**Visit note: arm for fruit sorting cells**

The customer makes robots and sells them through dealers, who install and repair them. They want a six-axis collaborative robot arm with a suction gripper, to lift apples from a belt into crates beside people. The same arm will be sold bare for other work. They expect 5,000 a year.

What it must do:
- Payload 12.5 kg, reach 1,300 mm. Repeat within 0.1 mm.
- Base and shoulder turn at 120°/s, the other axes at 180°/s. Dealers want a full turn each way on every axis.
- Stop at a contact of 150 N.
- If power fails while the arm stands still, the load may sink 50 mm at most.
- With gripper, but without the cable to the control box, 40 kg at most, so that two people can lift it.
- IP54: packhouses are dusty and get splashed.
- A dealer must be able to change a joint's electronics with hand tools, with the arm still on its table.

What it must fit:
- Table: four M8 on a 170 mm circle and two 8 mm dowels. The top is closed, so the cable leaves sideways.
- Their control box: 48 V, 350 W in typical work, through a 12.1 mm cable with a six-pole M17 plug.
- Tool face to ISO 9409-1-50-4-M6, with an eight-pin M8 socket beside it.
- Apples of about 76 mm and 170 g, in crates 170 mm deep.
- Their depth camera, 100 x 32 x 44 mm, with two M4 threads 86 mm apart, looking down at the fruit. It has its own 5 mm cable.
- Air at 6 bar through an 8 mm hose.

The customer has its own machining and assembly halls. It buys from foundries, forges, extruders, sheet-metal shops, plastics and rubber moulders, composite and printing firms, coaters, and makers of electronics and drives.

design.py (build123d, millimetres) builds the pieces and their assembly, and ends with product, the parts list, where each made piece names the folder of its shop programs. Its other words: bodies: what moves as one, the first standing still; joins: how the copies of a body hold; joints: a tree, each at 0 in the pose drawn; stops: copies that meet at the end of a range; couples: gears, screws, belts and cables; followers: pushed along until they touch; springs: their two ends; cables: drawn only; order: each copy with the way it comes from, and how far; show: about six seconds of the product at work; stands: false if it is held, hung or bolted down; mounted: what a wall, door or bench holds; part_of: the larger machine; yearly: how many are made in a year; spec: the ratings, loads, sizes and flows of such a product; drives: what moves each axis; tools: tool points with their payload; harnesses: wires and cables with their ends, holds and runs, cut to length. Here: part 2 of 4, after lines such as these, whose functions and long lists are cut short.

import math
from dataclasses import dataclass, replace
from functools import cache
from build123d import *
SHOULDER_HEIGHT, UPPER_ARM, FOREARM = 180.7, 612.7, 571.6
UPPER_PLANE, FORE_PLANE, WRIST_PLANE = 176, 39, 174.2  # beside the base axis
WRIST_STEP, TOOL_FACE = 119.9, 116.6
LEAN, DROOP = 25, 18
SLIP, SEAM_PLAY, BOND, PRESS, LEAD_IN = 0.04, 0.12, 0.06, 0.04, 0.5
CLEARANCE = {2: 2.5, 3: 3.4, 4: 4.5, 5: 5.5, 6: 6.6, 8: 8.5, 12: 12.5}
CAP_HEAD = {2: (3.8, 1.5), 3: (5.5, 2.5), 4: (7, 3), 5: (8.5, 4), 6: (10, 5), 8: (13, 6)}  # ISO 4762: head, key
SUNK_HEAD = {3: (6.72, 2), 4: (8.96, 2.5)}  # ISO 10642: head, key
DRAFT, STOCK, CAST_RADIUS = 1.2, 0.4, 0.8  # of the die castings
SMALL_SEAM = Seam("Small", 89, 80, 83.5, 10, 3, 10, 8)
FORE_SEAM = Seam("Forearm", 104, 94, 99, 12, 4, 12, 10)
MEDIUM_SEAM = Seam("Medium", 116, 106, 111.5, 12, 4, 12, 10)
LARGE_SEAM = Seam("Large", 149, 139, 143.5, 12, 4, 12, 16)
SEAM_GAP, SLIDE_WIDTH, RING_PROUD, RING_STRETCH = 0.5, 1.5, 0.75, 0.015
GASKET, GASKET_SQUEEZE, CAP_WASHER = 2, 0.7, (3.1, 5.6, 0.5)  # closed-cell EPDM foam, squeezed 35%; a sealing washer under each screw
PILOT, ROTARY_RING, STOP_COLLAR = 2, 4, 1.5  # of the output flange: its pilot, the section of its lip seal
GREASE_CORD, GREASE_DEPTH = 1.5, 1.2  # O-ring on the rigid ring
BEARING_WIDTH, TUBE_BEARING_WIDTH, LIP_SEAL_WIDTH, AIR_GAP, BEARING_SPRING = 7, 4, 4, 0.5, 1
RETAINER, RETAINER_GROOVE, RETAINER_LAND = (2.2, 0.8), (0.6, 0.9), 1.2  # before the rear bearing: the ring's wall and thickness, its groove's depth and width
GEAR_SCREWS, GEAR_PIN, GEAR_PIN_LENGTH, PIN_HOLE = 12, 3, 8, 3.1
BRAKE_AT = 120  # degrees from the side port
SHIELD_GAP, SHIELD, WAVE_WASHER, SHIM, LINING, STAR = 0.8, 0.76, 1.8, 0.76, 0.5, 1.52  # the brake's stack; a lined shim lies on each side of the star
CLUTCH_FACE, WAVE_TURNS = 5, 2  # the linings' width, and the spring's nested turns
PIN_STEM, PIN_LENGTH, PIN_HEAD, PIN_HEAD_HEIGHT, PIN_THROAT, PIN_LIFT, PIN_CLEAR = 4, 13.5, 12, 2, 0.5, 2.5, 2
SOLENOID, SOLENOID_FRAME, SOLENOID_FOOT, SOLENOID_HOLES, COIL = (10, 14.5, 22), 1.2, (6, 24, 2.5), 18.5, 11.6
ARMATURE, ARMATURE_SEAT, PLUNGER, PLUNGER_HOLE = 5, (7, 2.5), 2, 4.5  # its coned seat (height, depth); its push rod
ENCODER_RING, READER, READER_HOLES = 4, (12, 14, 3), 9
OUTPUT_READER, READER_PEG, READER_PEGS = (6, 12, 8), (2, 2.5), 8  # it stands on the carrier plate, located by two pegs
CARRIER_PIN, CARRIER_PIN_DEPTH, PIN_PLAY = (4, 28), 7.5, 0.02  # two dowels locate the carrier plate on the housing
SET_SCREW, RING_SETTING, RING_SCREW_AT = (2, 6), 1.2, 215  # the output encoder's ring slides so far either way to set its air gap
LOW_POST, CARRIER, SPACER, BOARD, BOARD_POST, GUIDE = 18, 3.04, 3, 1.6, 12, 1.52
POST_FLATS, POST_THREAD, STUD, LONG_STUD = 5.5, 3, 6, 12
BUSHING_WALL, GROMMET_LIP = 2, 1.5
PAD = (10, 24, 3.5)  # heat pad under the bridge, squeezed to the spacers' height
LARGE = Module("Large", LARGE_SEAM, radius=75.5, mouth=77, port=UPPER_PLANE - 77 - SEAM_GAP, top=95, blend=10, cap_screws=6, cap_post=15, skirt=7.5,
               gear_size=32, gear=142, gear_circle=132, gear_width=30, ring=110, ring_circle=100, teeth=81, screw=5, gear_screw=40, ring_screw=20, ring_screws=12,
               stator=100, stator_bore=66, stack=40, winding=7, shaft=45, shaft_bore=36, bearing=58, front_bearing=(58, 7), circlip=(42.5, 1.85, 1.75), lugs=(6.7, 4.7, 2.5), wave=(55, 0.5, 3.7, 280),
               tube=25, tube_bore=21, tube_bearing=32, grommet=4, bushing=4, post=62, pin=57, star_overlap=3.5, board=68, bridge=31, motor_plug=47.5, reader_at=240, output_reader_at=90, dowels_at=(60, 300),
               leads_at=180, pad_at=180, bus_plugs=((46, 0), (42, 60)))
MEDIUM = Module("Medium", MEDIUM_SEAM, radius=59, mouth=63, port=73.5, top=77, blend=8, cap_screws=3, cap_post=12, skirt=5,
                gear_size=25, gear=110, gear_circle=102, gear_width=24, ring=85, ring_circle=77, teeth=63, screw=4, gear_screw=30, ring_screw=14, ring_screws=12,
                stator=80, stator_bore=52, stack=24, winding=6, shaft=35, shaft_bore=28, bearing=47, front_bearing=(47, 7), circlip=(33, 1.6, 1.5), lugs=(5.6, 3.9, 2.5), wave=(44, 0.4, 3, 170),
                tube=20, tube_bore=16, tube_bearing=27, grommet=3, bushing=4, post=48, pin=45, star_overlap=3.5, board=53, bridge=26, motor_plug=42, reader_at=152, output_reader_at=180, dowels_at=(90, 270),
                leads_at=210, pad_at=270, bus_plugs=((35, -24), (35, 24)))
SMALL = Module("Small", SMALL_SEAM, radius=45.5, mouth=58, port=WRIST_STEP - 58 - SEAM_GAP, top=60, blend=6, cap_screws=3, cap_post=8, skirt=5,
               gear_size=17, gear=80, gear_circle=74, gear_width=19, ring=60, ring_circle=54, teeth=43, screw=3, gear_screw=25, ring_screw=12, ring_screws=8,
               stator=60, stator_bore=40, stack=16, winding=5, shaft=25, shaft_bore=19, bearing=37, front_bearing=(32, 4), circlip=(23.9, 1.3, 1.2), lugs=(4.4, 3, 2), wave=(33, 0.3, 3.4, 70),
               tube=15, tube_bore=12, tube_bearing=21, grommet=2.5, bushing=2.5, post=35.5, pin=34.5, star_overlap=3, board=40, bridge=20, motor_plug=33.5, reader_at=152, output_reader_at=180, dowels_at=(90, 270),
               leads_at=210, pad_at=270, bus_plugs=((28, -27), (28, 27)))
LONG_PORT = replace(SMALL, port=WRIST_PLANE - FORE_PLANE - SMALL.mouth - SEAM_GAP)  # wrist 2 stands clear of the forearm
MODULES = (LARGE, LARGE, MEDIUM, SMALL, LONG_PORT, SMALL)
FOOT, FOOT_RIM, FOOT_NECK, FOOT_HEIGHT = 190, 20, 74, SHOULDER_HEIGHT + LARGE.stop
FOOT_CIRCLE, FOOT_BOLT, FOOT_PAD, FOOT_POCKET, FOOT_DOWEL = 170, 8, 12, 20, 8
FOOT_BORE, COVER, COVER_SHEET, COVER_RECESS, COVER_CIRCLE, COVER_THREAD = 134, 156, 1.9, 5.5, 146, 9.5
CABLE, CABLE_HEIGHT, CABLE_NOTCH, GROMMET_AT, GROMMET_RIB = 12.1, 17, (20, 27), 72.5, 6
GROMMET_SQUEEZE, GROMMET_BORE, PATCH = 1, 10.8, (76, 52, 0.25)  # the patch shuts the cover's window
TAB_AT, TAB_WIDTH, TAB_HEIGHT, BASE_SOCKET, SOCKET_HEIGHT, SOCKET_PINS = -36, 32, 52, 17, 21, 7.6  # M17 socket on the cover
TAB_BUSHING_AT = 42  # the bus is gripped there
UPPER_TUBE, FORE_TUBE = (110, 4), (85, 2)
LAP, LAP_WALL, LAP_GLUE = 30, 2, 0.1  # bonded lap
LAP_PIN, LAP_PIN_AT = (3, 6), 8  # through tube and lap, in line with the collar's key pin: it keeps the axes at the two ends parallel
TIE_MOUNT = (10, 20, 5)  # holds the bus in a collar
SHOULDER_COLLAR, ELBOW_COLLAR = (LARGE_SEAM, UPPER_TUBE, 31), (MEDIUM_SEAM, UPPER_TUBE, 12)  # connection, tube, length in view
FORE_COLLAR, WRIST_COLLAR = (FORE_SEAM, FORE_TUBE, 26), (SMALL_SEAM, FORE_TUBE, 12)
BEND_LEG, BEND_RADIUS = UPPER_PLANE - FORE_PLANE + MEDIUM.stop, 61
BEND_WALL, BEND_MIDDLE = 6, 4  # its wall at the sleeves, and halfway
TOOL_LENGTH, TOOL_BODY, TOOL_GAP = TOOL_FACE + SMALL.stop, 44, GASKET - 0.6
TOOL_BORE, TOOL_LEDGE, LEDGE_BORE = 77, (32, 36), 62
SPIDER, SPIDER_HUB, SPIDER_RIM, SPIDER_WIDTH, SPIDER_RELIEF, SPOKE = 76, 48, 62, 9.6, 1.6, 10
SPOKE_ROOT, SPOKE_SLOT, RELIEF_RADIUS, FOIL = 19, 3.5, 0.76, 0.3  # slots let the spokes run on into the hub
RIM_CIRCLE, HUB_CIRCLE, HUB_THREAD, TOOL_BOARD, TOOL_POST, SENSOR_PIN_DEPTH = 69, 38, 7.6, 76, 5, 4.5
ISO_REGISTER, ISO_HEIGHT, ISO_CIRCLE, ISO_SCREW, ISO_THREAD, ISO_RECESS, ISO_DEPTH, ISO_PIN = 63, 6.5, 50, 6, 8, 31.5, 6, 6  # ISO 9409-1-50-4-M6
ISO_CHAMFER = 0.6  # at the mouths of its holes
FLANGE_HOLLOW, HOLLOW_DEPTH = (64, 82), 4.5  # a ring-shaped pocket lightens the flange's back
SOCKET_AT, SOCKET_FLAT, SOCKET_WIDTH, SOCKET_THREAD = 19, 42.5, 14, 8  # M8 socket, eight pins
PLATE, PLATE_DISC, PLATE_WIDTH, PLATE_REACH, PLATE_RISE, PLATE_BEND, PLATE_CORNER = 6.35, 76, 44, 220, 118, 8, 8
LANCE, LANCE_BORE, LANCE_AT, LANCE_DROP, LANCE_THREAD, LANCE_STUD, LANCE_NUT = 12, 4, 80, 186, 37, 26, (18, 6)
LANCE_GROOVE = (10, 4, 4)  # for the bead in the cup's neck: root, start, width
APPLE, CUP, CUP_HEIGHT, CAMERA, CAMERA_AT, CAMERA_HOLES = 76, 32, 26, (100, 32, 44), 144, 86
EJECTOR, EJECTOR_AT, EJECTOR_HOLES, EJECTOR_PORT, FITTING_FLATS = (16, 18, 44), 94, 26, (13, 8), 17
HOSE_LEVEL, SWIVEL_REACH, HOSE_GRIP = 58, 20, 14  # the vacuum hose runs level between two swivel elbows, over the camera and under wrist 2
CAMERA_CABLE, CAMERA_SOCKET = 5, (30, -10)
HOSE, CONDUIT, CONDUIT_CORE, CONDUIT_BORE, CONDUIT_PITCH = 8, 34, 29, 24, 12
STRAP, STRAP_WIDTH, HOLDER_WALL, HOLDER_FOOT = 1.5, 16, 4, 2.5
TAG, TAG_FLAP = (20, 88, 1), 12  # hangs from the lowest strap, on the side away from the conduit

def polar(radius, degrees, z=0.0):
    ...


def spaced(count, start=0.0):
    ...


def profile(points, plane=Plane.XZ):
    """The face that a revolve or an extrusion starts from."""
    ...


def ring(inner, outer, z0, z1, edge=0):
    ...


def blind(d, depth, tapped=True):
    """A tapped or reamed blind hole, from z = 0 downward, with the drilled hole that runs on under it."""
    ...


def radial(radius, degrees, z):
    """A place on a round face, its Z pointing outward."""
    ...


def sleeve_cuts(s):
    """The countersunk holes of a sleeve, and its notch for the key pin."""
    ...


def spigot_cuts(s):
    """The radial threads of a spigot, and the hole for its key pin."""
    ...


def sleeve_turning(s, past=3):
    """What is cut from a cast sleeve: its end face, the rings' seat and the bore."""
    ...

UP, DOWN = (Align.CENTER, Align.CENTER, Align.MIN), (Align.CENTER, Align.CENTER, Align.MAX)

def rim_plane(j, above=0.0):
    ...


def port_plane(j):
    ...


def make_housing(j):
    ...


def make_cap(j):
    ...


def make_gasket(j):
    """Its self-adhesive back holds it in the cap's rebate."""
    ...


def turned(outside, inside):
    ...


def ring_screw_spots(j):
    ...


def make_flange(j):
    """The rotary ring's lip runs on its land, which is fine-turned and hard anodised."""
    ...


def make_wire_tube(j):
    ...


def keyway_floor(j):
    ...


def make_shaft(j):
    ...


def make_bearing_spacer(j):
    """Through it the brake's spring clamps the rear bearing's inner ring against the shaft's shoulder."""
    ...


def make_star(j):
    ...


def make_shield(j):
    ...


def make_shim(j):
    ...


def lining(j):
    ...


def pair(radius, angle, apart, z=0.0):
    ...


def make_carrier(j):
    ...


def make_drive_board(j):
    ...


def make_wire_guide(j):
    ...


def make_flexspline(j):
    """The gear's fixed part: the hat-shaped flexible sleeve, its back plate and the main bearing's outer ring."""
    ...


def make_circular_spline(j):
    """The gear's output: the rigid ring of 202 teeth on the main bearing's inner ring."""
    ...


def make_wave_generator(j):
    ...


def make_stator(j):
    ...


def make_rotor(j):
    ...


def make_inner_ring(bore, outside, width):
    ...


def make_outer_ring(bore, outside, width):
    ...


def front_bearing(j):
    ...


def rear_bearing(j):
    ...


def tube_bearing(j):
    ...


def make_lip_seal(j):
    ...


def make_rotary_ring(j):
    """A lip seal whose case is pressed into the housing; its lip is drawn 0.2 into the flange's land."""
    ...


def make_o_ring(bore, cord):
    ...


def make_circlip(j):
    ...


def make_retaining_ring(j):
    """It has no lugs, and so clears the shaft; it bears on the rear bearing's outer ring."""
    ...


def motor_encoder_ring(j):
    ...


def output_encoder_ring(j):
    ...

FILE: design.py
@cache
def make_encoder_ring(bore, outside):
    with BuildPart() as encoder:
        revolve(ring(bore, outside, 0, ENCODER_RING, 0.3), Axis.Z)
        with Locations(radial(0, 0, ENCODER_RING / 2)):
            Cylinder(SET_SCREW[0] / 2, outside, align=UP, mode=Mode.SUBTRACT)
    return encoder.part


@cache
def make_washer(inner, outer, thick, edge=0):
    with BuildPart() as washer:
        revolve(ring(inner, outer, 0, thick, edge), Axis.Z)
    return washer.part


@cache
def make_wave_washer(inner, outer, strip, fitted):
    """It is drawn 0.2 into what it presses on."""
    waves = [(k * (inner + outer) / 8, (fitted - strip + 0.2) * (k % 2)) for k in range(-3, 4)]
    with BuildPart() as washer:
        extrude(profile([*waves, *((x, z + strip) for x, z in waves[::-1])]), amount=outer, both=True)
        revolve(ring(inner, outer, -1, fitted + 1), Axis.Z, mode=Mode.INTERSECT)
    return washer.part


def brake_spring(j):
    return j.shaft + 0.4, j.wave[0], WAVE_TURNS * j.wave[1], WAVE_WASHER


def bearing_spring(j):
    return j.front_bearing[0] - 4.5, j.front_bearing[0] - 0.5, 0.3, BEARING_SPRING


@cache
def make_reader():
    with BuildPart() as reader:
        Box(*READER, align=UP)
        fillet(reader.edges().filter_by(Axis.Z), 1.5)
        with Locations(*pair(0, 0, READER_HOLES)):
            Cylinder(1, READER[2], align=UP, mode=Mode.SUBTRACT)
    return reader.part


@cache
def make_output_reader():
    with BuildPart() as reader:
        Box(*OUTPUT_READER, align=UP)
        fillet(reader.edges().filter_by(Axis.Z), 1.5)
        with Locations(*pair(0, 0, READER_PEGS)):
            Cylinder((READER_PEG[0] - PIN_PLAY) / 2, READER_PEG[1], align=DOWN)
        chamfer(reader.edges().group_by(Axis.Z)[0], 0.3)
        Cylinder(1, OUTPUT_READER[2] / 2, align=UP, mode=Mode.SUBTRACT)
    return reader.part


def armature_line(play=0.0):
    """From the push rod over the cone to the top of the frame."""
    (seat, cone), r = ARMATURE_SEAT, ARMATURE / 2
    return [(PLUNGER / 2 + play, seat), (PLUNGER / 2 + 0.3, seat), (r, seat + cone), *[(r + play, seat + cone)] * (play > 0), (r + play, SOLENOID[2] + 1)]


@cache
def make_solenoid():
    (width, length, height), base, top = SOLENOID, SOLENOID_FOOT[2], 1.5
    with BuildPart() as solenoid:
        Box(*SOLENOID, align=UP)
        Box(*SOLENOID_FOOT, align=UP)
        with Locations((0, 0, base)):
            Box(width, length - 2 * SOLENOID_FRAME, height - base - top, align=UP, mode=Mode.SUBTRACT)
            Cylinder(COIL / 2, height - base - top, align=UP)
        revolve(profile([(0, 0), (PLUNGER / 2 + 0.05, 0), *armature_line(0.05), (0, height + 1)]), Axis.Z, mode=Mode.SUBTRACT)
        with Locations(*pair(0, 0, SOLENOID_HOLES)):
            Cylinder(1, base, align=UP, mode=Mode.SUBTRACT)
    return solenoid.part


@cache
def make_plunger():
    """As drawn the coil is powered: the armature's cone lies in its seat, and the rod holds the brake pin down."""
    tip, r = STOCK + PIN_CLEAR + PIN_HEAD_HEIGHT - LOW_POST - CARRIER, PLUNGER / 2
    with BuildPart() as plunger:
        revolve(profile([(0, tip), (r, tip, 0.3), (r, -PIN_LIFT - 1), (r + 0.8, -PIN_LIFT - 1), (r + 0.8, -PIN_LIFT), (r, -PIN_LIFT), *armature_line(), (0, SOLENOID[2] + 1)]), Axis.Z)
    return plunger.part


def post_depth(length):
    return min(length - 1, 8)


@cache
def make_standoff(length, stud):
    with BuildPart() as post:
        with BuildSketch():
            RegularPolygon(POST_FLATS / 2, 6, major_radius=False, rotation=30)
        extrude(amount=length)
        Cylinder(POST_THREAD / 2, stud, align=DOWN)
        with Locations((0, 0, length)):
            Cylinder(POST_THREAD / 2, post_depth(length), align=DOWN, mode=Mode.SUBTRACT)
    return post.part


@cache
def make_grommet(bore, hole, sheet):
    """It is slit, so that it closes round the bus after the plug has passed."""
    inner, groove, rim, top = bore / 2, hole / 2, hole / 2 + GROMMET_LIP, sheet + GROMMET_LIP
    with BuildPart() as grommet:
        revolve(profile([(inner, -GROMMET_LIP, -0.7), (rim, -GROMMET_LIP, -0.7), (rim, 0), (groove, 0), (groove, sheet), (rim, sheet), (rim, top, -0.7), (inner, top, -0.7)]), Axis.Z)
    return grommet.part


def guide_grommet(j):
    return j.grommet, j.tube_bore + 4, GUIDE


def bus_bushing(j, sheet=CARRIER):
    return j.bushing, j.bushing_hole, sheet


@cache
def make_heat_pad():
    with BuildPart() as pad:
        Box(*PAD, align=UP)
    return pad.part


# ================================================================ screws and pins
def hex_socket(key, z, depth):
    with BuildPart() as socket:
        with BuildSketch(Plane.XY.offset(z)):
            RegularPolygon(key / 2, 6, major_radius=False)
        extrude(amount=-depth)
    return socket.part


@cache
def make_cap_screw(d, length):
    head, key = CAP_HEAD[d]
    with BuildPart() as screw:
        revolve(profile([(0, -length), (d / 2, -length, 0.12 * d), (d / 2, 0), (head / 2, 0), (head / 2, d, 0.09 * d), (0, d)]), Axis.Z)
        add(hex_socket(key, d, 0.55 * d), mode=Mode.SUBTRACT)
    return screw.part


@cache
def make_sunk_screw(d, length):
    head, key = SUNK_HEAD[d]
    with BuildPart() as screw:
        revolve(profile([(0, -length), (d / 2, -length, 0.1 * d), (d / 2, (d - head) / 2), (head / 2, 0), (0, 0)]), Axis.Z)
        add(hex_socket(key, 0, 0.44 * d), mode=Mode.SUBTRACT)
    return screw.part


@cache
def make_button_screw(d, length):
    with BuildPart() as screw:
        revolve(profile([(0, -length), (d / 2, -length, 0.12 * d), (d / 2, 0), (0.95 * d, 0), (0.95 * d, 0.15 * d), (0.55 * d, 0.55 * d, -0.3 * d), (0, 0.55 * d)]), Axis.Z)
        add(hex_socket(SUNK_HEAD[d][1], 0.55 * d, 0.35 * d), mode=Mode.SUBTRACT)
    return screw.part


@cache
def make_set_screw(d, length):
    with BuildPart() as screw:
        revolve(profile([(0, -length), (d / 2, -length, 0.12 * d), (d / 2, 0), (0, 0)]), Axis.Z)
        add(hex_socket(0.45 * d, 0, 0.39 * length), mode=Mode.SUBTRACT)
    return screw.part


@cache
def make_dowel(d, length):
    with BuildPart() as pin:
        revolve(ring(0, d, 0, length, 0.1 * d), Axis.Z)
    return pin.part


@cache
def make_nut(d, flats, height):
    with BuildPart() as nut:
        with BuildSketch():
            RegularPolygon(flats / 2, 6, major_radius=False)
            Circle(d / 2, mode=Mode.SUBTRACT)
        extrude(amount=height)
    return nut.part


# ================================================================ foot
FOOT_BOLTS, FOOT_DOWELS, COVER_SCREWS = spaced(4, 45), (90, 270), spaced(3, 60)
FOOT_SEAM = Plane.XY.offset(FOOT_HEIGHT)


def sleeve_lines(s, end):
    """How the outside and the inside line of a turned sleeve end."""
    return ([(s.outer / 2, end - s.length), (s.seat / 2, end - s.length), (s.seat / 2, end)], [(s.spigot / 2, end - s.length - 1), (s.spigot / 2, end, LEAD_IN)])


def foot_lines():
    outside, inside = sleeve_lines(LARGE_SEAM, FOOT_HEIGHT)
    return ([(FOOT / 2, 0, LEAD_IN), (FOOT / 2, FOOT_RIM, -12), (LARGE_SEAM.outer / 2, FOOT_NECK, -30), *outside],
            [(COVER / 2 + 0.4, 0, LEAD_IN), (COVER / 2 + 0.4, COVER_RECESS), (FOOT_BORE / 2, COVER_RECESS), (FOOT_BORE / 2, inside[0][1]), *inside])


@cache
def make_foot():
    with BuildPart() as foot:
        revolve(turned(*foot_lines()), Axis.Z)
        with BuildSketch(Plane.XY.offset(FOOT_PAD)):
            with PolarLocations(FOOT_CIRCLE / 2 + 10, 4, FOOT_BOLTS[0]):
                SlotCenterToCenter(20, FOOT_POCKET)
        extrude(amount=FOOT_HEIGHT, mode=Mode.SUBTRACT)
        with Locations(*[polar(FOOT_CIRCLE / 2, a) for a in FOOT_BOLTS]):
            Cylinder(CLEARANCE[FOOT_BOLT] / 2, FOOT_PAD, align=UP, mode=Mode.SUBTRACT)
        with Locations(*[Location(polar(FOOT_CIRCLE / 2, a), (180, 0, 0)) for a in FOOT_DOWELS]):
            add(blind(FOOT_DOWEL, FOOT_DOWEL, False), mode=Mode.SUBTRACT)
        with Locations(*[Location(polar(COVER_CIRCLE / 2, a, COVER_RECESS), (180, 0, 0)) for a in COVER_SCREWS]):
            add(blind(4, COVER_THREAD), mode=Mode.SUBTRACT)
        with Locations((FOOT / 2 - 15, 0, 0)):
            Box(40, *CABLE_NOTCH, align=UP, mode=Mode.SUBTRACT)
        with Locations(*pair(GROMMET_AT, 0, CABLE_NOTCH[0])):  # for the grommet's ribs
            Cylinder(GROMMET_RIB / 2, CABLE_NOTCH[1], align=UP, mode=Mode.SUBTRACT)
        with Locations(FOOT_SEAM):
            add(sleeve_cuts(LARGE_SEAM), mode=Mode.SUBTRACT)
    return foot.part


COVER_UNDER, TAB_BEND, TAB_WINDOW = COVER_RECESS - COVER_SHEET, 2, (TAB_HEIGHT + 10, TAB_WIDTH + 6)
WINDOW_AT = TAB_AT - TAB_BEND + TAB_WINDOW[0] / 2 - 3


@cache
def make_foot_cover():
    """Its tab carries the socket, and is bent up out of a window."""
    root, t = TAB_AT - TAB_BEND, COVER_SHEET
    with BuildPart() as cover:
        with BuildSketch():
            Circle(COVER / 2)
            with Locations((WINDOW_AT, 0)):
                RectangleRounded(TAB_WINDOW[0], TAB_WINDOW[1], 1, mode=Mode.SUBTRACT)
            with Locations((root - 3, 0)):
                Rectangle(6, TAB_WIDTH)
            with Locations(*[polar(COVER_CIRCLE / 2, a) for a in COVER_SCREWS]):
                Circle(CLEARANCE[4] / 2, mode=Mode.SUBTRACT)
        extrude(amount=t)
        extrude(profile([(root - 1, 0), (TAB_AT + t, 0, -TAB_BEND - t), (TAB_AT + t, TAB_HEIGHT), (TAB_AT, TAB_HEIGHT), (TAB_AT, t, -TAB_BEND), (root - 1, t)]), amount=TAB_WIDTH / 2, both=True)
        with Locations(Plane.YZ.offset(TAB_AT)):
            with Locations((0, SOCKET_HEIGHT - COVER_UNDER)):
                Cylinder(BASE_SOCKET / 2 + 0.1, t, align=UP, mode=Mode.SUBTRACT)
            with Locations((0, TAB_BUSHING_AT)):
                Cylinder(LARGE.bushing_hole / 2, t, align=UP, mode=Mode.SUBTRACT)
    return cover.part


@cache
def make_base_socket():
    with BuildPart() as socket:
        revolve(profile([(0, -9), (BASE_SOCKET / 2, -9, 0.5), (BASE_SOCKET / 2, 0), (10.5, 0), (10.5, 2), (8, 2), (8, 12), (6.5, 12), (6.5, 2), (0, 2)]), Axis.Z)
        with Locations((0, 0, 2)):
            with PolarLocations(SOCKET_PINS / 2, 6, 30):
                Cylinder(0.75, 9, align=UP)
    return socket.part


@cache
def make_cable_grommet():
    with BuildPart() as grommet:
        with Locations((0, 0, -GROMMET_SQUEEZE / 2)):
            Box(9, CABLE_NOTCH[0] + 2 * GROMMET_SQUEEZE, CABLE_NOTCH[1] - COVER_RECESS + 2 * GROMMET_SQUEEZE, align=UP)
        with Locations(*pair(0, 0, CABLE_NOTCH[0])):
            Cylinder(GROMMET_RIB / 2, CABLE_NOTCH[1] - COVER_RECESS, align=UP)
        with Locations((0, 0, CABLE_HEIGHT - COVER_RECESS)):
            Cylinder(GROMMET_BORE / 2, 9, rotation=(0, 90, 0), mode=Mode.SUBTRACT)
    return grommet.part


@cache
def make_patch():
    with BuildPart() as patch:
        Box(*PATCH, align=DOWN)
        fillet(patch.edges().filter_by(Axis.Z), 5)
    return patch.part


# ================================================================ tubes, collars and the elbow bend
def lap_bore(tube):
    return tube[0] - 2 * tube[1] + 1


def lap_inside(tube):
    return (lap_bore(tube) - LAP_GLUE) / 2 - LAP_WALL


def collar_lines(s, tube, length):
    spigot, lap, knee = (s.spigot - SEAM_PLAY) / 2, lap_inside(tube) + LAP_WALL, 0.65 * length
    return ([(spigot, -s.length, LEAD_IN), (spigot, 0), (s.stop / 2, 0), (s.stop / 2, SEAM_GAP), (s.outer / 2, SEAM_GAP, 0.3), (s.outer / 2, 4, -1.5), (tube[0] / 2, knee, -knee),
             (tube[0] / 2, length), (lap, length), (lap, length + LAP, LEAD_IN)],
            [(s.bore / 2, -s.length, LEAD_IN), (s.bore / 2, 1), (lap - LAP_WALL, knee), (lap - LAP_WALL, length + LAP, LEAD_IN)])


@cache
def make_collar(s, tube, length):
    with BuildPart() as collar:
        revolve(turned(*collar_lines(s, tube, length)), Axis.Z)
        add(spigot_cuts(s), mode=Mode.SUBTRACT)
        with Locations(radial(0, 0, length + LAP_PIN_AT)):
            Cylinder(LAP_PIN[0] / 2, tube[0], align=UP, mode=Mode.SUBTRACT)
    return collar.part


def lap_pin_place(s, tube, length):
    """Its end lies flush with the tube."""
    return radial(tube[0] / 2 - LAP_PIN[1], 0, length + LAP_PIN_AT)


def mount_place(s, tube, length):
    """On the inside of a collar's lap, Z toward the tube's axis."""
    return Plane(polar(lap_inside(tube), 90, length + LAP / 2), (1, 0, 0), (0, -1, 0)).location


@cache
def make_tie_mount():
    """Its foam pad takes the curve of the wall."""
    r = lap_inside(FORE_TUBE)
    with BuildPart() as mount:
        Box(*TIE_MOUNT, align=UP)
        chamfer(mount.edges().filter_by(Axis.X).group_by(Axis.Z)[-1], 3)
        with Locations((0, 0, 2)):
            Box(TIE_MOUNT[0], 4, 1.6, align=UP, mode=Mode.SUBTRACT)
        with Locations((0, 0, r)):
            Cylinder(r, TIE_MOUNT[1], rotation=(90, 0, 0), mode=Mode.INTERSECT)
    return mount.part


def arm_tube_lines(tube, length):
    outer, inner, seat = tube[0] / 2, tube[0] / 2 - tube[1], lap_bore(tube) / 2
    return [(outer, 0), (outer, length)], [(seat, 0, LEAD_IN), (seat, LAP + 1), (inner, LAP + 1), (inner, length - LAP - 1), (seat, length - LAP - 1), (seat, length, LEAD_IN)]


def lap_pin_holes(tube, length):
    """Angle and height; the forearm's two key pins lie on opposite sides."""
    return (0, LAP_PIN_AT), (180 if tube == FORE_TUBE else 0, length - LAP_PIN_AT)


@cache
def make_arm_tube(tube, length):
    with BuildPart() as part:
        revolve(turned(*arm_tube_lines(tube, length)), Axis.Z)
        with Locations(*[radial(0, a, z) for a, z in lap_pin_holes(tube, length)]):
            Cylinder(LAP_PIN[0] / 2, tube[0], align=UP, mode=Mode.SUBTRACT)
    return part.part


BEND_ENDS = ((MEDIUM_SEAM, Plane((0, 0, BEND_LEG), (-1, 0, 0), (0, 0, 1))), (FORE_SEAM, Plane((BEND_LEG, 0, 0), (0, 0, -1), (1, 0, 0))))


@cache
def bend_body(wall=0.0, past=0.0):
    """The bend narrows from the elbow joint to the forearm; with a wall, the room inside it. Its ends run on by past."""
    sections = []
    for k in range(9):
        turn, taper = math.radians(90 * k / 8), (1 - math.cos(math.pi * k / 8)) / 2
        centre = Vector(1 - math.cos(turn), 0, 1 - math.sin(turn)) * BEND_RADIUS
        with BuildSketch(Plane(centre, (math.cos(turn), 0, math.sin(turn)), (math.sin(turn), 0, -math.cos(turn)))) as section:
            Circle((MEDIUM_SEAM.outer + (FORE_SEAM.outer - MEDIUM_SEAM.outer) * taper) / 2 - wall + (BEND_WALL - BEND_MIDDLE) * math.sin(2 * turn) * (wall > 0))
        sections.append(section.sketch)
    with BuildPart() as body:
        loft(sections)
        for end in body.faces().filter_by(GeomType.PLANE):
            extrude(end, amount=BEND_LEG - BEND_RADIUS + past)
    return body.part


@cache
def make_elbow_bend():
    with BuildPart() as bend:
        add(bend_body())
        add(bend_body(BEND_WALL, 1), mode=Mode.SUBTRACT)
        for s, end in BEND_ENDS:
            revolve(end.location * sleeve_turning(s), Axis(end.origin, end.z_dir), mode=Mode.SUBTRACT)
            with Locations(end):
                add(sleeve_cuts(s), mode=Mode.SUBTRACT)
    return bend.part


# ================================================================ tool end, in the frame of its connection
SPIDER_BACK, SPIDER_FACE = -TOOL_LEDGE[1], -TOOL_LEDGE[1] - SPIDER_WIDTH
FLANGE_BACK = SPIDER_FACE + 1
RIM_HOLES, SPOKES, ISO_HOLES = spaced(9, 30), spaced(3, 90), spaced(4, 45)
HUB_HOLES = [a + side * 40 for a in SPOKES for side in (-1, 1)]  # in hub and rim a screw stands on each side of each spoke
TOOL_POSTS, RIM_PIN, HUB_PIN = RIM_HOLES[::3], polar(RIM_CIRCLE / 2, 170, SPIDER_BACK), polar(HUB_CIRCLE / 2, 150, SPIDER_FACE)
TOOL_BOARD_UNDER, TOOL_SEAL = TOOL_POST - TOOL_LEDGE[0], 84
GAUGE_AT, GAUGE_LEADS, GAUGE_SLOT = 90, 11, (22, 5)  # where the foil's leads rise through the board
TOOL_PLUGS = {"socket": (17, 0), "gauges": (19, GAUGE_AT), "bus": (16.5, 180)}  # radius and angle
TOOL_TIE, TOOL_TIE_HOLES = Vector(0, -24), 8  # the bus is tied down between two holes
SOCKET_PEG, SOCKET_PEG_AT = 3, polar(*TOOL_PLUGS["bus"]) + Vector(0, -1.7)  # of the angled Micro-Fit socket


def tool_housing_lines():
    outside, inside = sleeve_lines(SMALL_SEAM, 0)
    return ([(SMALL_SEAM.outer / 2, -TOOL_BODY, 0.3), *outside],
            [(SPIDER / 2, -TOOL_BODY, LEAD_IN), (SPIDER / 2, -TOOL_LEDGE[1]), (LEDGE_BORE / 2, -TOOL_LEDGE[1]), (LEDGE_BORE / 2, -TOOL_LEDGE[0]), (TOOL_BORE / 2, -TOOL_LEDGE[0]), (TOOL_BORE / 2, inside[0][1]), *inside])


@cache
def make_tool_housing():
    with BuildPart() as housing:
        revolve(turned(*tool_housing_lines()), Axis.Z)
        add(sleeve_cuts(SMALL_SEAM), mode=Mode.SUBTRACT)
        with Locations(*[polar(RIM_CIRCLE / 2, a, SPIDER_BACK) for a in RIM_HOLES]):
            Cylinder(CLEARANCE[3] / 2, TOOL_LEDGE[1] - TOOL_LEDGE[0], align=UP, mode=Mode.SUBTRACT)
        with Locations(RIM_PIN):
            Cylinder(PIN_HOLE / 2, TOOL_LEDGE[1] - TOOL_LEDGE[0], align=UP, mode=Mode.SUBTRACT)
        with Locations(radial(SOCKET_FLAT, 0, -SOCKET_AT)):
            Box(SOCKET_WIDTH, 40, 5, align=UP, mode=Mode.SUBTRACT)
            Cylinder(SOCKET_THREAD / 2, 7, align=DOWN, mode=Mode.SUBTRACT)
    return housing.part


def spider_lines():
    hub, rim = (SPIDER_HUB - SLIP) / 2, (SPIDER - SEAM_PLAY) / 2
    return [(hub, SPIDER_FACE, 0.3), (hub, SPIDER_FACE + SPIDER_RELIEF), (rim, SPIDER_FACE + SPIDER_RELIEF, 0.3), (rim, SPIDER_BACK, LEAD_IN)], [(0, SPIDER_FACE), (0, SPIDER_BACK)]


WINDOW_RADIUS, WINDOW_WIDTH = (SPIDER_HUB + SPIDER_RIM) / 4, (SPIDER_RIM - SPIDER_HUB) / 2 - 1
WINDOW_START = math.degrees(math.asin((SPOKE / 2 + SPOKE_SLOT) / WINDOW_RADIUS))
SPOKE_END, SPOKE_RELIEF, RELIEF_START = WINDOW_RADIUS + WINDOW_WIDTH / 2 - 0.8, SPOKE + 2 * SPOKE_SLOT + 1, SPOKE_ROOT - 7


@cache
def make_spider():
    """The force sensor's flexure: three spokes carry the hub in the rim, and stand clear of the flange. They stay elastic beyond the wrist gear's collision torque."""
    with BuildPart() as relief:
        with BuildSketch(Plane.XY.offset(SPIDER_FACE)):
            SlotOverall(2 * (SPOKE_END - RELIEF_START), SPOKE_RELIEF)
        extrude(amount=SPIDER_RELIEF)
        fillet(relief.edges().group_by(Axis.Z)[-1], RELIEF_RADIUS)
    with BuildPart() as spider:
        revolve(turned(*spider_lines()), Axis.Z)
        with BuildSketch(Plane.XY.offset(SPIDER_BACK)):
            for a in SPOKES:
                SlotArc(Edge.make_circle(WINDOW_RADIUS, start_angle=a + WINDOW_START, end_angle=a + 120 - WINDOW_START), WINDOW_WIDTH)
                with Locations(*pair((SPOKE_ROOT + SPOKE_END) / 2, a, SPOKE + SPOKE_SLOT)):
                    SlotOverall(SPOKE_END - SPOKE_ROOT, SPOKE_SLOT, rotation=a)
            with Locations(*[polar(RIM_CIRCLE / 2, a) for a in RIM_HOLES]):
                Circle(1.5)
            with Locations(*[polar(HUB_CIRCLE / 2, a) for a in HUB_HOLES]):
                Circle(CLEARANCE[4] / 2)
            with Locations((RIM_PIN.X, RIM_PIN.Y)):
                Circle(GEAR_PIN / 2)
            with Locations((HUB_PIN.X, HUB_PIN.Y)):
                Circle(PIN_HOLE / 2)
        extrude(amount=-SPIDER_WIDTH, mode=Mode.SUBTRACT)
        with PolarLocations(SPOKE_END, len(SPOKES), SPOKES[0]):
            add(relief.part, mode=Mode.SUBTRACT)
    return spider.part


@cache
def make_gauge_foil():
    """An arm on each spoke carries two full bridges: one across its edges, one from end to end."""
    with BuildPart() as foil:
        with BuildSketch():
            Circle((HUB_CIRCLE - CAP_HEAD[4][0]) / 2 - 1)
            with PolarLocations(SPOKE_END / 2, len(SPOKES), SPOKES[0]):
                Rectangle(SPOKE_END, SPOKE - 0.4)
        extrude(amount=FOIL)
    return foil.part


@cache
def make_tool_seal():
    """Soft foam, squeezed 30%: it puts only some 20 N on the sensor."""
    with BuildPart() as seal:
        revolve(ring(TOOL_SEAL, SMALL_SEAM.outer, 0, GASKET), Axis.Z)
    return seal.part


def tool_flange_lines():
    face, plate, back = -TOOL_LENGTH, -TOOL_BODY - TOOL_GAP, FLANGE_BACK
    return ([((ISO_REGISTER - 0.02) / 2, face, LEAD_IN), ((ISO_REGISTER - 0.02) / 2, face + ISO_HEIGHT), (SMALL_SEAM.outer / 2, face + ISO_HEIGHT, 3), (SMALL_SEAM.outer / 2, plate, 0.3), (TOOL_SEAL / 2, plate), (TOOL_SEAL / 2, back)],
            [(ISO_RECESS / 2, face, LEAD_IN), (ISO_RECESS / 2, face + ISO_DEPTH), (0, face + ISO_DEPTH), (0, SPIDER_FACE), (SPIDER_HUB / 2, SPIDER_FACE), (SPIDER_HUB / 2, back, 0.3)])


@cache
def make_tool_flange():
    with BuildPart() as flange:
        revolve(turned(*tool_flange_lines()), Axis.Z)
        revolve(ring(*FLANGE_HOLLOW, FLANGE_BACK - HOLLOW_DEPTH, FLANGE_BACK), Axis.Z, mode=Mode.SUBTRACT)
        with Locations(*[Location(polar(ISO_CIRCLE / 2, a, -TOOL_LENGTH), (180, 0, 0)) for a in ISO_HOLES]):
            add(blind(ISO_SCREW, ISO_THREAD), mode=Mode.SUBTRACT)
            Cone(ISO_SCREW / 2, ISO_SCREW / 2 + ISO_CHAMFER, ISO_CHAMFER, align=DOWN, mode=Mode.SUBTRACT)
        with Locations(Location((ISO_CIRCLE / 2, 0, -TOOL_LENGTH), (180, 0, 0))):
            add(blind(ISO_PIN, ISO_DEPTH, False), mode=Mode.SUBTRACT)
            Cone(ISO_PIN / 2, ISO_PIN / 2 + ISO_CHAMFER, ISO_CHAMFER, align=DOWN, mode=Mode.SUBTRACT)
        with Locations(*[polar(HUB_CIRCLE / 2, a, SPIDER_FACE) for a in HUB_HOLES]):
            add(blind(4, HUB_THREAD), mode=Mode.SUBTRACT)
        with Locations(HUB_PIN):
            add(blind(GEAR_PIN, SENSOR_PIN_DEPTH, False), mode=Mode.SUBTRACT)
    return flange.part


@cache
def make_tool_board():
    with BuildPart() as board:
        with BuildSketch():
            Circle(TOOL_BOARD / 2)
            with Locations(*[polar(RIM_CIRCLE / 2, a) for a in TOOL_POSTS]):
                Circle(1.6, mode=Mode.SUBTRACT)
            with Locations(polar(GAUGE_LEADS, GAUGE_AT)):
                RectangleRounded(*GAUGE_SLOT, 1.5, rotation=GAUGE_AT - 90, mode=Mode.SUBTRACT)
            with Locations(*[TOOL_TIE + p for p in pair(0, 0, TOOL_TIE_HOLES)]):
                Circle(CLEARANCE[3] / 2, mode=Mode.SUBTRACT)
            with Locations(SOCKET_PEG_AT):
                Circle(SOCKET_PEG / 2, mode=Mode.SUBTRACT)
        extrude(amount=BOARD)
    return board.part


@cache
def make_tool_socket():
    with BuildPart() as socket:
        revolve(profile([(0, -7), (SOCKET_THREAD / 2, -7, 0.4), (SOCKET_THREAD / 2, 0), (4.9, 0), (4.9, 1.5), (4, 1.5), (4, 9, 0.3), (3.2, 9), (3.2, 3), (0, 3)]), Axis.Z)
        with Locations((0, 0, 3), *[polar(2, a, 3) for a in spaced(7)]):
            Cylinder(0.3, 4.5, align=UP)
    return socket.part


# ================================================================ gripper and dress pack
UPSTAND = PLATE_REACH - PLATE  # its inner face
FITTING_AT, EJECTOR_AXIS = LANCE_STUD - PLATE - LANCE, UPSTAND - 9.5

def gripper_outline(length):
    with BuildSketch() as outline:
        Circle(PLATE_DISC / 2)
        Rectangle(length, PLATE_WIDTH, align=(Align.MIN, Align.CENTER))
        fillet([v for v in outline.vertices() if 0 < v.X < PLATE_DISC / 2], 20)
        with Locations(*[polar(ISO_CIRCLE / 2, a) for a in ISO_HOLES]):
            Circle(CLEARANCE[ISO_SCREW] / 2, mode=Mode.SUBTRACT)
        with Locations((ISO_CIRCLE / 2, 0)):
            Circle(ISO_PIN / 2 + 0.15, mode=Mode.SUBTRACT)
        with Locations((LANCE_AT, 0)):
            Circle(CLEARANCE[LANCE] / 2, mode=Mode.SUBTRACT)
        with Locations((CAMERA_AT, 0)):
            SlotOverall(CAMERA_HOLES - 16, 18, mode=Mode.SUBTRACT)
            with Locations(*pair(0, 90, CAMERA_HOLES)):
                Circle(CLEARANCE[4] / 2, mode=Mode.SUBTRACT)
    return outline.sketch


@cache
def make_gripper_plate():
    """In the tool's frame, lying under z = 0."""
    flat = UPSTAND - PLATE_BEND
    with BuildPart() as plate:
        extrude(gripper_outline(flat), amount=-PLATE)
        extrude(profile([(flat - 1, -PLATE), (PLATE_REACH, -PLATE, -PLATE_BEND - PLATE), (PLATE_REACH, PLATE_RISE), (UPSTAND, PLATE_RISE), (UPSTAND, 0, -PLATE_BEND), (flat - 1, 0)]), amount=PLATE_WIDTH / 2, both=True)
        fillet(plate.edges().filter_by(Axis.X).group_by(Axis.Z)[-1], PLATE_CORNER)
        with BuildSketch(Plane.YZ.offset(UPSTAND)):
            with Locations((0, EJECTOR_AT - EJECTOR_HOLES / 2), (0, EJECTOR_AT + EJECTOR_HOLES / 2)):
                Circle(CLEARANCE[4] / 2)
        extrude(amount=PLATE, mode=Mode.SUBTRACT)
    return plate.part


def lance_lines():
    return [(LANCE / 2, -LANCE_DROP, 1), (LANCE / 2, LANCE_STUD, 1)], [(LANCE_BORE / 2, -LANCE_DROP), (LANCE_BORE / 2, LANCE_STUD)]


@cache
def make_lance():
    root, start, width = LANCE_GROOVE
    with BuildPart() as lance:
        revolve(turned(*lance_lines()), Axis.Z)
        revolve(ring(root, LANCE + 1, start - LANCE_DROP, start + width - LANCE_DROP), Axis.Z, mode=Mode.SUBTRACT)
    return lance.part


@cache
def make_suction_cup():
    r, neck, (root, start, width) = CUP / 2, LANCE / 2 - 0.35, LANCE_GROOVE
    with BuildPart() as cup:
        revolve(profile([(neck, 10), (neck + 3, 10, -1), (neck + 3, -1), (r - 2, -6, -1), (neck + 4, -11, -1), (r, 10 - CUP_HEIGHT), (r - 1.6, 10 - CUP_HEIGHT), (neck + 2, -11), (r - 5, -6), (3, -1.5), (3, 0), (neck, 0),
                         (neck, start), (root / 2, start), (root / 2, start + width - 1), (neck, start + width)]), Axis.Z)
    return cup.part


@cache
def make_hose_elbow(stem):
    """Its stem comes up from below to the origin, and the hose leaves along X."""
    r = EJECTOR_PORT[0] / 2
    with BuildPart() as elbow:
        Cylinder(r - 1.5, stem, align=DOWN)
        with Locations(Plane.YZ.offset(-r)):
            Cylinder(r, r + SWIVEL_REACH, align=UP)
        fillet(elbow.edges().group_by(Axis.X)[0], 1)
        Cylinder(LANCE_BORE / 2, stem, align=DOWN, mode=Mode.SUBTRACT)
        with Locations(Plane.YZ.offset(SWIVEL_REACH)):
            Cylinder(LANCE_BORE / 2 + 0.5, SWIVEL_REACH + LANCE_BORE / 2 + 0.5, align=DOWN, mode=Mode.SUBTRACT)
            Cylinder(HOSE / 2, HOSE_GRIP, align=DOWN, mode=Mode.SUBTRACT)
    return elbow.part


@cache
def make_fitting():
    height, nut = HOSE_LEVEL - FITTING_AT, LANCE + 2
    with BuildPart() as fitting:
        with BuildSketch():
            RegularPolygon(FITTING_FLATS / 2, 6, major_radius=False)
        extrude(amount=nut)
        Cylinder(LANCE / 2, LANCE, align=UP, mode=Mode.SUBTRACT)
        Cylinder(LANCE_BORE / 2, nut, align=UP, mode=Mode.SUBTRACT)
        with Locations((0, 0, height)):
            add(make_hose_elbow(height - nut))
    return fitting.part


@cache
def make_camera():
    with BuildPart() as camera:
        Box(*CAMERA, align=UP)
        fillet(camera.edges().filter_by(Axis.Z), 6)
        with Locations((-24, 0), (0, 0), (24, 0)):
            Cylinder(6, 1.5, align=UP, mode=Mode.SUBTRACT)
        with Locations(*pair(0, 90, CAMERA_HOLES)):
            Cylinder(2, 8, align=UP, mode=Mode.SUBTRACT)
        with Locations((*CAMERA_SOCKET, CAMERA[2])):
            Cylinder(5, 10, align=UP)
    return camera.part


@cache
def make_ejector():
    """It lies against the plate's upstand at x = 0. Air comes in at the top and blows out at the side; the elbow below sucks."""
    (d, height), axis = EJECTOR_PORT, EJECTOR_AXIS - UPSTAND
    with BuildPart() as ejector:
        Box(*EJECTOR, align=(Align.MAX, Align.CENTER, Align.CENTER))
        fillet(ejector.edges().filter_by(Axis.Z), 2)
        with BuildSketch(Plane.YZ):
            with Locations((0, -EJECTOR_HOLES / 2), (0, EJECTOR_HOLES / 2)):
                Circle(2)
        extrude(amount=-7.5, mode=Mode.SUBTRACT)
        with Locations((axis, 0, EJECTOR[2] / 2)):
            Cylinder(d / 2, height, align=UP)
            Cylinder(HOSE / 2, height, align=UP, mode=Mode.SUBTRACT)
        with Locations(Location((axis, 0, HOSE_LEVEL - EJECTOR_AT), (180, 0, 180))):
            add(make_hose_elbow(EJECTOR_AT - EJECTOR[2] / 2 - HOSE_LEVEL))
        with Locations((axis, 0, 0)):
            Cylinder(1.25, EJECTOR[2], mode=Mode.SUBTRACT)
            Cylinder(2, EJECTOR[0], rotation=(0, -90, 0), align=UP, mode=Mode.SUBTRACT)
    return ejector.part


def conduit_curve(tube, straps, off, curve, ends):
    """A conduit sags toward its tube between two holders: the curve's centre (off the tube, along it), and the angle to each holder."""
    half = math.asin((straps[1] - straps[0]) / 2 / curve)
    return off + curve * math.cos(half), sum(straps) / 2, math.degrees(half)


@cache
def make_conduit(*sizes):
    """Z runs along the arm from its joint, X away from the tube."""
    (x, z, half), (curve, ends) = conduit_curve(*sizes), sizes[3:]
    first, last = -half - math.degrees(ends[0] / curve), half + math.degrees(ends[1] / curve)
    pivot, count = Axis((x, 0, z), (0, 1, 0)), round(math.radians(last - first) * curve / CONDUIT_PITCH)
    step = (last - first) / (count + 0.6)

    def section(outer, angle):
        with BuildSketch(Plane.XY.offset(z)) as face:
            with Locations((x - curve, 0)):
                Circle(outer / 2)
                Circle(CONDUIT_BORE / 2 if outer < CONDUIT else CONDUIT_CORE / 2, mode=Mode.SUBTRACT)
        return face.sketch.rotate(pivot, angle)

    with BuildPart() as conduit:
        revolve(section(CONDUIT_CORE, first), pivot, last - first)
        revolve([section(CONDUIT, first + k * step).face() for k in range(count + 1)], pivot, 0.6 * step)
    return conduit.part


def conduit_point(sizes, past):
    """Where a conduit starts (past < 0) or ends, and its way there."""
    (x, z, half), (curve, ends) = conduit_curve(*sizes), sizes[3:]
    angle = math.radians(half) * past + past * ends[past > 0] / curve
    return Vector(x - curve * math.cos(angle), 0, z + curve * math.sin(angle)), Vector(math.sin(angle), 0, math.cos(angle))


@cache
def make_holder(*sizes):
    """A clip for the conduit on a saddle; the strap runs through the slot over its foot."""
    r, off, tilt = sizes[0][0] / 2, sizes[2], conduit_curve(*sizes)[2]
    with BuildPart() as holder:
        with BuildSketch():
            with Locations((r - 6, 0)):
                Trapezoid(40, off - r - 6, 64, rotation=-90, align=(Align.CENTER, Align.MIN))
            Circle(r, mode=Mode.SUBTRACT)
        extrude(amount=STRAP_WIDTH / 2 + 3, both=True)
        extrude(strap_outline(r, STRAP + 0.1), amount=STRAP_WIDTH / 2 + 0.1, both=True, mode=Mode.SUBTRACT)
        with Locations(Location((off, 0, 0), (0, tilt, 0))):
            Cylinder(CONDUIT / 2 + HOLDER_WALL, STRAP_WIDTH + 6)
            Cylinder(CONDUIT / 2 + 0.05, STRAP_WIDTH + 12, mode=Mode.SUBTRACT)
    return holder.part


def strap_outline(r, thick):
    """Round the tube, and over the holder's foot."""
    hump = r / 2 + HOLDER_FOOT
    angle = math.degrees(math.acos(r / 2 / hump))
    with BuildSketch() as outline:
        for grow, mode in ((thick, Mode.ADD), (0, Mode.SUBTRACT)):
            near, far = polar(r + grow, angle), polar(r / 2 + grow, angle) + Vector(hump, 0)
            with BuildLine():
                ThreePointArc(near, (-r - grow, 0), (near.X, -near.Y))
                ThreePointArc(far, (r + HOLDER_FOOT + grow, 0), (far.X, -far.Y))
                Line(near, far)
                Line((near.X, -near.Y), (far.X, -far.Y))
            make_face(mode=mode)
    return outline.sketch


@cache
def make_strap(tube):
    with BuildPart() as strap:
        extrude(strap_outline(tube[0] / 2, STRAP), amount=STRAP_WIDTH / 2, both=True)
    return strap.part


@cache
def make_tag():
    (width, length, thick), r = TAG, UPPER_TUBE[0] / 2 + STRAP
    with BuildPart() as tag:
        with BuildSketch(Plane.XZ):
            with Locations((1 - r, 0)):
                Rectangle(width / 2, TAG_FLAP, align=(Align.MAX, Align.CENTER))
            with Locations(Pos(-r - thick, STRAP_WIDTH / 2 + 2) * Rot(0, 0, -LEAN)):
                RectangleRounded(width, length, 3, align=(Align.MAX, Align.MAX))
        extrude(amount=thick / 2, both=True)
        with Locations((-r - thick, 0, 0)):
            Box(3 * thick, TAG_FLAP, TAG_FLAP, align=(Align.MIN, Align.CENTER, Align.CENTER))
        Cylinder(r, 2 * TAG_FLAP, mode=Mode.SUBTRACT)
    return tag.part


@cache
def make_apple():
    with BuildPart() as apple:
        with BuildSketch(Plane.XZ):
            with BuildLine():
                Spline((0, -3), (CUP / 2 - 1, 0), (33, -11), (APPLE / 2, -30), (32, -54), (15, -67), (0, -63))
                Line((0, -63), (0, -3))
            make_face()
        revolve(axis=Axis.Z)
    return apple.part

# ================================================================ where everything stands
X, Y, Z = Vector(1, 0, 0), Vector(0, 1, 0), Vector(0, 0, 1)
UPPER_WAY, FORE_WAY = Z.rotate(Axis.Y, -LEAN), -X.rotate(Axis.Y, -DROOP)
SHOULDER = Vector(0, -UPPER_PLANE, SHOULDER_HEIGHT)
ELBOW = SHOULDER + UPPER_WAY * UPPER_ARM
BEND = Plane(ELBOW + Y * (UPPER_PLANE - FORE_PLANE), FORE_WAY, -Y)
WRIST_1 = BEND.origin + FORE_WAY * FOREARM
WRIST_2 = WRIST_1 - Y * (WRIST_PLANE - FORE_PLANE)
WRIST_3 = WRIST_2 - X * WRIST_STEP
JOINTS = [Plane(Z * SHOULDER_HEIGHT, -Y, Z), Plane(SHOULDER, UPPER_WAY, -Y), Plane(ELBOW, -UPPER_WAY, -Y), Plane(WRIST_1, -FORE_WAY, Y), Plane(WRIST_2, Y, X), Plane(WRIST_3, X, Z)]
PORTS = [joint.location * port_plane(j).location for joint, j in zip(JOINTS, MODULES)]
TOOL = Plane(WRIST_3 + Z * SMALL.stop, -X, Z).location
GRIPPER = TOOL * Pos(0, 0, -TOOL_LENGTH)
BEND_IN, BEND_OUT = (BEND.location * end.location for _, end in BEND_ENDS)
# The ten connections, from the foot outward.
SEAMS = [(LARGE_SEAM, FOOT_SEAM.location), (LARGE_SEAM, PORTS[0]), (LARGE_SEAM, PORTS[1]), (MEDIUM_SEAM, PORTS[2]), (MEDIUM_SEAM, BEND_IN), (FORE_SEAM, BEND_OUT),
         (SMALL_SEAM, PORTS[3]), (SMALL_SEAM, PORTS[4]), (SMALL_SEAM, PORTS[5]), (SMALL_SEAM, TOOL)]
OUTPUT_SEAMS = (0, 1, 4, 7, 8, 9)
OUTPUTS = [SEAMS[k][1] * Pos(0, 0, -j.stop) for k, j in zip(OUTPUT_SEAMS, MODULES)]
UPPER_DRESS = Plane(SHOULDER, Y.cross(UPPER_WAY), UPPER_WAY).location
FORE_DRESS = Plane(BEND.origin, Y.cross(FORE_WAY), FORE_WAY).location
TAB_FACE = Plane((TAB_AT + COVER_SHEET, 0, SOCKET_HEIGHT), Y, X).location
TAB_BUSHING = Plane((TAB_AT, 0, COVER_UNDER + TAB_BUSHING_AT), Y, X).location
COLLARS = {2: SHOULDER_COLLAR, 3: ELBOW_COLLAR, 5: FORE_COLLAR, 6: WRIST_COLLAR}
MOUNTS, LAP_PINS = ([SEAMS[k][1] * place(*collar) for k, collar in COLLARS.items()] for place in (mount_place, lap_pin_place))
FLIP = Rot(180, 0, 0)


def level(z):
    return Pos(0, 0, z)


def copies(piece, places):
    return [place * piece for place in places]


def fixed(size, *places):
    """Places in the frame of each module of one size."""
    return [joint.location * place for joint, j in zip(JOINTS, MODULES) if j.name == size.name for place in places or [Location()]]


def output(size, *places):
    return [frame * place for frame, j in zip(OUTPUTS, MODULES) if j.name == size.name for place in places or [Location()]]


def every(places, frames=None):
    """Places in all six modules."""
    return [frame * place for frame, j in zip(frames or [joint.location for joint in JOINTS], MODULES) for place in places(j)]


def seams(size, *places):
    return [frame * place for s, frame in SEAMS if s is size for place in places]


def posts(j, z):
    return [Rot(0, 0, a) * Pos(j.post, 0, z) for a in j.posts]


def gear_screws(j):
    return [Pos(polar(j.gear_circle / 2, a, j.gear_face)) * FLIP for a in spaced(GEAR_SCREWS)]


def ring_screws(j):
    return [Pos(spot + Z * j.flange_floor) * FLIP for spot in ring_screw_spots(j)]


def at_pin(j, z):
    return [Rot(0, 0, BRAKE_AT) * Pos(j.pin, 0, z)]


def set_screws(j):
    """The motor ring's bears on the keyway's floor, the output ring's on the wire tube."""
    return [radial(keyway_floor(j) + SET_SCREW[1], 0, j.shaft_end - ENCODER_RING / 2), radial((j.tube - 1 - SLIP) / 2 + SET_SCREW[1], RING_SCREW_AT, j.output_ring + ENCODER_RING / 2)]


def holders(frame, sizes):
    return [frame * level(sizes[1][0]) * FLIP, frame * level(sizes[1][1])]


def circle_of(diameter, angles, z, turn=Location()):
    return [Pos(polar(diameter / 2, a, z)) * turn for a in angles]


SLIDE_LEVEL = level(SEAM_GAP - SLIDE_WIDTH)

if __name__ == "__main__":
    assembly = Compound(children=[
        Location() * make_foot(),  # Foot-1
        level(COVER_UNDER) * make_foot_cover(),  # Foot cover-1
        *copies(make_button_screw(4, 10), circle_of(COVER_CIRCLE, COVER_SCREWS, COVER_UNDER, FLIP)),  # Cover screw
        TAB_FACE * make_base_socket(),  # Base socket-1
        TAB_FACE * level(-COVER_SHEET - 3) * make_nut(BASE_SOCKET, 21, 3),  # Socket nut-1
        TAB_BUSHING * make_grommet(*bus_bushing(LARGE, COVER_SHEET)),  # Foot bus bushing-1
        Pos(GROMMET_AT, 0, COVER_RECESS) * make_cable_grommet(),  # Cable grommet-1
        Pos(WINDOW_AT, 0, COVER_UNDER) * make_patch(),  # Window patch-1
        *copies(make_washer(8.4, 16, 1.6), circle_of(FOOT_CIRCLE, FOOT_BOLTS, FOOT_PAD)),  # Foot washer
        *copies(make_cap_screw(FOOT_BOLT, FOOT_PAD + 1.6), circle_of(FOOT_CIRCLE, FOOT_BOLTS, FOOT_PAD + 1.6)),  # Foot bolt

        *copies(make_housing(LARGE), fixed(LARGE)),  # Large housing
        JOINTS[2].location * make_housing(MEDIUM),  # Medium housing-1
        JOINTS[3].location * make_housing(SMALL),  # Small housing-1
        JOINTS[4].location * make_housing(LONG_PORT),  # Long-port housing-1
        JOINTS[5].location * make_housing(SMALL),  # Small housing-2

        *copies(make_cap(LARGE), fixed(LARGE)),  # Large cap
        *copies(make_gasket(LARGE), fixed(LARGE, rim_plane(LARGE).location)),  # Large cap gasket
        *copies(make_flexspline(LARGE), fixed(LARGE)),  # Large flexspline
        *copies(make_circular_spline(LARGE), output(LARGE)),  # Large circular spline
        *copies(make_wave_generator(LARGE), fixed(LARGE)),  # Large wave generator
        *copies(make_cap_screw(LARGE.screw, LARGE.gear_screw), fixed(LARGE, *gear_screws(LARGE))),  # Large gear screw
        *copies(make_lip_seal(LARGE), fixed(LARGE, level(LARGE.shoulder - LIP_SEAL_WIDTH))),  # Large lip seal
        *copies(make_stator(LARGE), fixed(LARGE)),  # Large stator
        *copies(make_rotor(LARGE), fixed(LARGE)),  # Large rotor
        *copies(make_shaft(LARGE), fixed(LARGE)),  # Large motor shaft
        *copies(make_inner_ring(*front_bearing(LARGE)), fixed(LARGE, level(LARGE.nose))),  # Large front bearing inner
        *copies(make_outer_ring(*front_bearing(LARGE)), fixed(LARGE, level(LARGE.nose))),  # Large front bearing outer
        *copies(make_inner_ring(*rear_bearing(LARGE)), fixed(LARGE, level(LARGE.rear_bearing))),  # Large rear bearing inner
        *copies(make_outer_ring(*rear_bearing(LARGE)), fixed(LARGE, level(LARGE.rear_bearing))),  # Large rear bearing outer
        *copies(make_retaining_ring(LARGE), fixed(LARGE, level(LARGE.rear_bearing - RETAINER[1]))),  # Large retaining ring
        *copies(make_bearing_spacer(LARGE), fixed(LARGE)),  # Large bearing spacer
        *copies(make_flange(LARGE), output(LARGE)),  # Large output flange
        *copies(make_cap_screw(LARGE.screw, LARGE.ring_screw), output(LARGE, *ring_screws(LARGE))),  # Large flange screw
        *copies(make_wire_tube(LARGE), output(LARGE)),  # Large wire tube
        *copies(make_rotary_ring(LARGE), fixed(LARGE, level(LARGE.seal_floor - ROTARY_RING))),  # Large rotary ring
        *copies(make_o_ring(LARGE.grease_ring, GREASE_CORD), output(LARGE, level(LARGE.ring_face - GREASE_DEPTH / 2))),  # Large grease ring
        *copies(make_circlip(LARGE), fixed(LARGE, level(LARGE.clip))),  # Large circlip
        *copies(make_shield(LARGE), fixed(LARGE, level(LARGE.shield))),  # Large magnetic shield
        *copies(make_wave_washer(*bearing_spring(LARGE)), output(LARGE, level(LARGE.nose - BEARING_SPRING))),  # Large bearing spring
        *copies(make_wave_washer(*brake_spring(LARGE)), fixed(LARGE, level(LARGE.shield + SHIELD))),  # Large wave washer
        *copies(make_star(LARGE), fixed(LARGE, level(LARGE.star))),  # Large brake star
        *copies(make_shim(LARGE), fixed(LARGE, *map(level, LARGE.shims))),  # Large shim
        *copies(make_washer(*lining(LARGE)), fixed(LARGE, *map(level, LARGE.linings))),  # Large lining
        *copies(make_encoder_ring(*motor_encoder_ring(LARGE)), fixed(LARGE, level(LARGE.shaft_end - ENCODER_RING))),  # Large motor encoder ring
        *copies(make_encoder_ring(*output_encoder_ring(LARGE)), fixed(LARGE, Rot(0, 0, RING_SCREW_AT) * level(LARGE.output_ring))),  # Large output encoder ring
        *copies(make_carrier(LARGE), fixed(LARGE, level(LARGE.carrier))),  # Large carrier plate
        *copies(make_inner_ring(*tube_bearing(LARGE)), fixed(LARGE, level(LARGE.carrier))),  # Large tube bearing inner
        *copies(make_outer_ring(*tube_bearing(LARGE)), fixed(LARGE, level(LARGE.carrier))),  # Large tube bearing outer
        *copies(make_drive_board(LARGE), fixed(LARGE, level(LARGE.board_under))),  # Large drive board
        *copies(make_wire_guide(LARGE), fixed(LARGE, level(LARGE.guide))),  # Large wire guide
        *copies(make_grommet(*guide_grommet(LARGE)), fixed(LARGE, level(LARGE.guide))),  # Large grommet
        *copies(make_grommet(*bus_bushing(LARGE)), fixed(LARGE, Pos(LARGE.bushing_at, 0, LARGE.carrier))),  # Large bus bushing
        *copies(make_standoff(LARGE.cap_post, STUD), fixed(LARGE, *posts(LARGE, LARGE.guide + GUIDE))),  # Large cap standoff

        *copies(make_cap(MEDIUM), fixed(MEDIUM)),  # Medium cap
        *copies(make_gasket(MEDIUM), fixed(MEDIUM, rim_plane(MEDIUM).location)),  # Medium cap gasket
        *copies(make_flexspline(MEDIUM), fixed(MEDIUM)),  # Medium flexspline
        *copies(make_circular_spline(MEDIUM), output(MEDIUM)),  # Medium circular spline
        *copies(make_wave_generator(MEDIUM), fixed(MEDIUM)),  # Medium wave generator
        *copies(make_cap_screw(MEDIUM.screw, MEDIUM.gear_screw), fixed(MEDIUM, *gear_screws(MEDIUM))),  # Medium gear screw
        *copies(make_lip_seal(MEDIUM), fixed(MEDIUM, level(MEDIUM.shoulder - LIP_SEAL_WIDTH))),  # Medium lip seal
        *copies(make_stator(MEDIUM), fixed(MEDIUM)),  # Medium stator
        *copies(make_rotor(MEDIUM), fixed(MEDIUM)),  # Medium rotor
        *copies(make_shaft(MEDIUM), fixed(MEDIUM)),  # Medium motor shaft
        *copies(make_inner_ring(*front_bearing(MEDIUM)), fixed(MEDIUM, level(MEDIUM.nose))),  # Medium front bearing inner
        *copies(make_outer_ring(*front_bearing(MEDIUM)), fixed(MEDIUM, level(MEDIUM.nose))),  # Medium front bearing outer
        *copies(make_inner_ring(*rear_bearing(MEDIUM)), fixed(MEDIUM, level(MEDIUM.rear_bearing))),  # Medium rear bearing inner
        *copies(make_outer_ring(*rear_bearing(MEDIUM)), fixed(MEDIUM, level(MEDIUM.rear_bearing))),  # Medium rear bearing outer
        *copies(make_retaining_ring(MEDIUM), fixed(MEDIUM, level(MEDIUM.rear_bearing - RETAINER[1]))),  # Medium retaining ring
        *copies(make_bearing_spacer(MEDIUM), fixed(MEDIUM)),  # Medium bearing spacer
        *copies(make_flange(MEDIUM), output(MEDIUM)),  # Medium output flange
        *copies(make_cap_screw(MEDIUM.screw, MEDIUM.ring_screw), output(MEDIUM, *ring_screws(MEDIUM))),  # Medium flange screw
        *copies(make_wire_tube(MEDIUM), output(MEDIUM)),  # Medium wire tube
        *copies(make_rotary_ring(MEDIUM), fixed(MEDIUM, level(MEDIUM.seal_floor - ROTARY_RING))),  # Medium rotary ring
        *copies(make_o_ring(MEDIUM.grease_ring, GREASE_CORD), output(MEDIUM, level(MEDIUM.ring_face - GREASE_DEPTH / 2))),  # Medium grease ring
        *copies(make_circlip(MEDIUM), fixed(MEDIUM, level(MEDIUM.clip))),  # Medium circlip
        *copies(make_shield(MEDIUM), fixed(MEDIUM, level(MEDIUM.shield))),  # Medium magnetic shield
        *copies(make_wave_washer(*bearing_spring(MEDIUM)), output(MEDIUM, level(MEDIUM.nose - BEARING_SPRING))),  # Medium bearing spring
        *copies(make_wave_washer(*brake_spring(MEDIUM)), fixed(MEDIUM, level(MEDIUM.shield + SHIELD))),  # Medium wave washer
        *copies(make_star(MEDIUM), fixed(MEDIUM, level(MEDIUM.star))),  # Medium brake star
        *copies(make_shim(MEDIUM), fixed(MEDIUM, *map(level, MEDIUM.shims))),  # Medium shim
        *copies(make_washer(*lining(MEDIUM)), fixed(MEDIUM, *map(level, MEDIUM.linings))),  # Medium lining
        *copies(make_encoder_ring(*motor_encoder_ring(MEDIUM)), fixed(MEDIUM, level(MEDIUM.shaft_end - ENCODER_RING))),  # Medium motor encoder ring
        *copies(make_encoder_ring(*output_encoder_ring(MEDIUM)), fixed(MEDIUM, Rot(0, 0, RING_SCREW_AT) * level(MEDIUM.output_ring))),  # Medium output encoder ring
        *copies(make_carrier(MEDIUM), fixed(MEDIUM, level(MEDIUM.carrier))),  # Medium carrier plate
        *copies(make_inner_ring(*tube_bearing(MEDIUM)), fixed(MEDIUM, level(MEDIUM.carrier))),  # Medium tube bearing inner
        *copies(make_outer_ring(*tube_bearing(MEDIUM)), fixed(MEDIUM, level(MEDIUM.carrier))),  # Medium tube bearing outer
        *copies(make_drive_board(MEDIUM), fixed(MEDIUM, level(MEDIUM.board_under))),  # Medium drive board
        *copies(make_wire_guide(MEDIUM), fixed(MEDIUM, level(MEDIUM.guide))),  # Medium wire guide
        *copies(make_grommet(*guide_grommet(MEDIUM)), fixed(MEDIUM, level(MEDIUM.guide))),  # Medium grommet
        *copies(make_grommet(*bus_bushing(MEDIUM)), fixed(MEDIUM, Pos(MEDIUM.bushing_at, 0, MEDIUM.carrier))),  # Medium bus bushing
        *copies(make_standoff(MEDIUM.cap_post, STUD), fixed(MEDIUM, *posts(MEDIUM, MEDIUM.guide + GUIDE))),  # Medium cap standoff

        *copies(make_cap(SMALL), fixed(SMALL)),  # Small cap
        *copies(make_gasket(SMALL), fixed(SMALL, rim_plane(SMALL).location)),  # Small cap gasket
        *copies(make_flexspline(SMALL), fixed(SMALL)),  # Small flexspline
        *copies(make_circular_spline(SMALL), output(SMALL)),  # Small circular spline
        *copies(make_wave_generator(SMALL), fixed(SMALL)),  # Small wave generator
        *copies(make_cap_screw(SMALL.screw, SMALL.gear_screw), fixed(SMALL, *gear_screws(SMALL))),  # Small gear screw
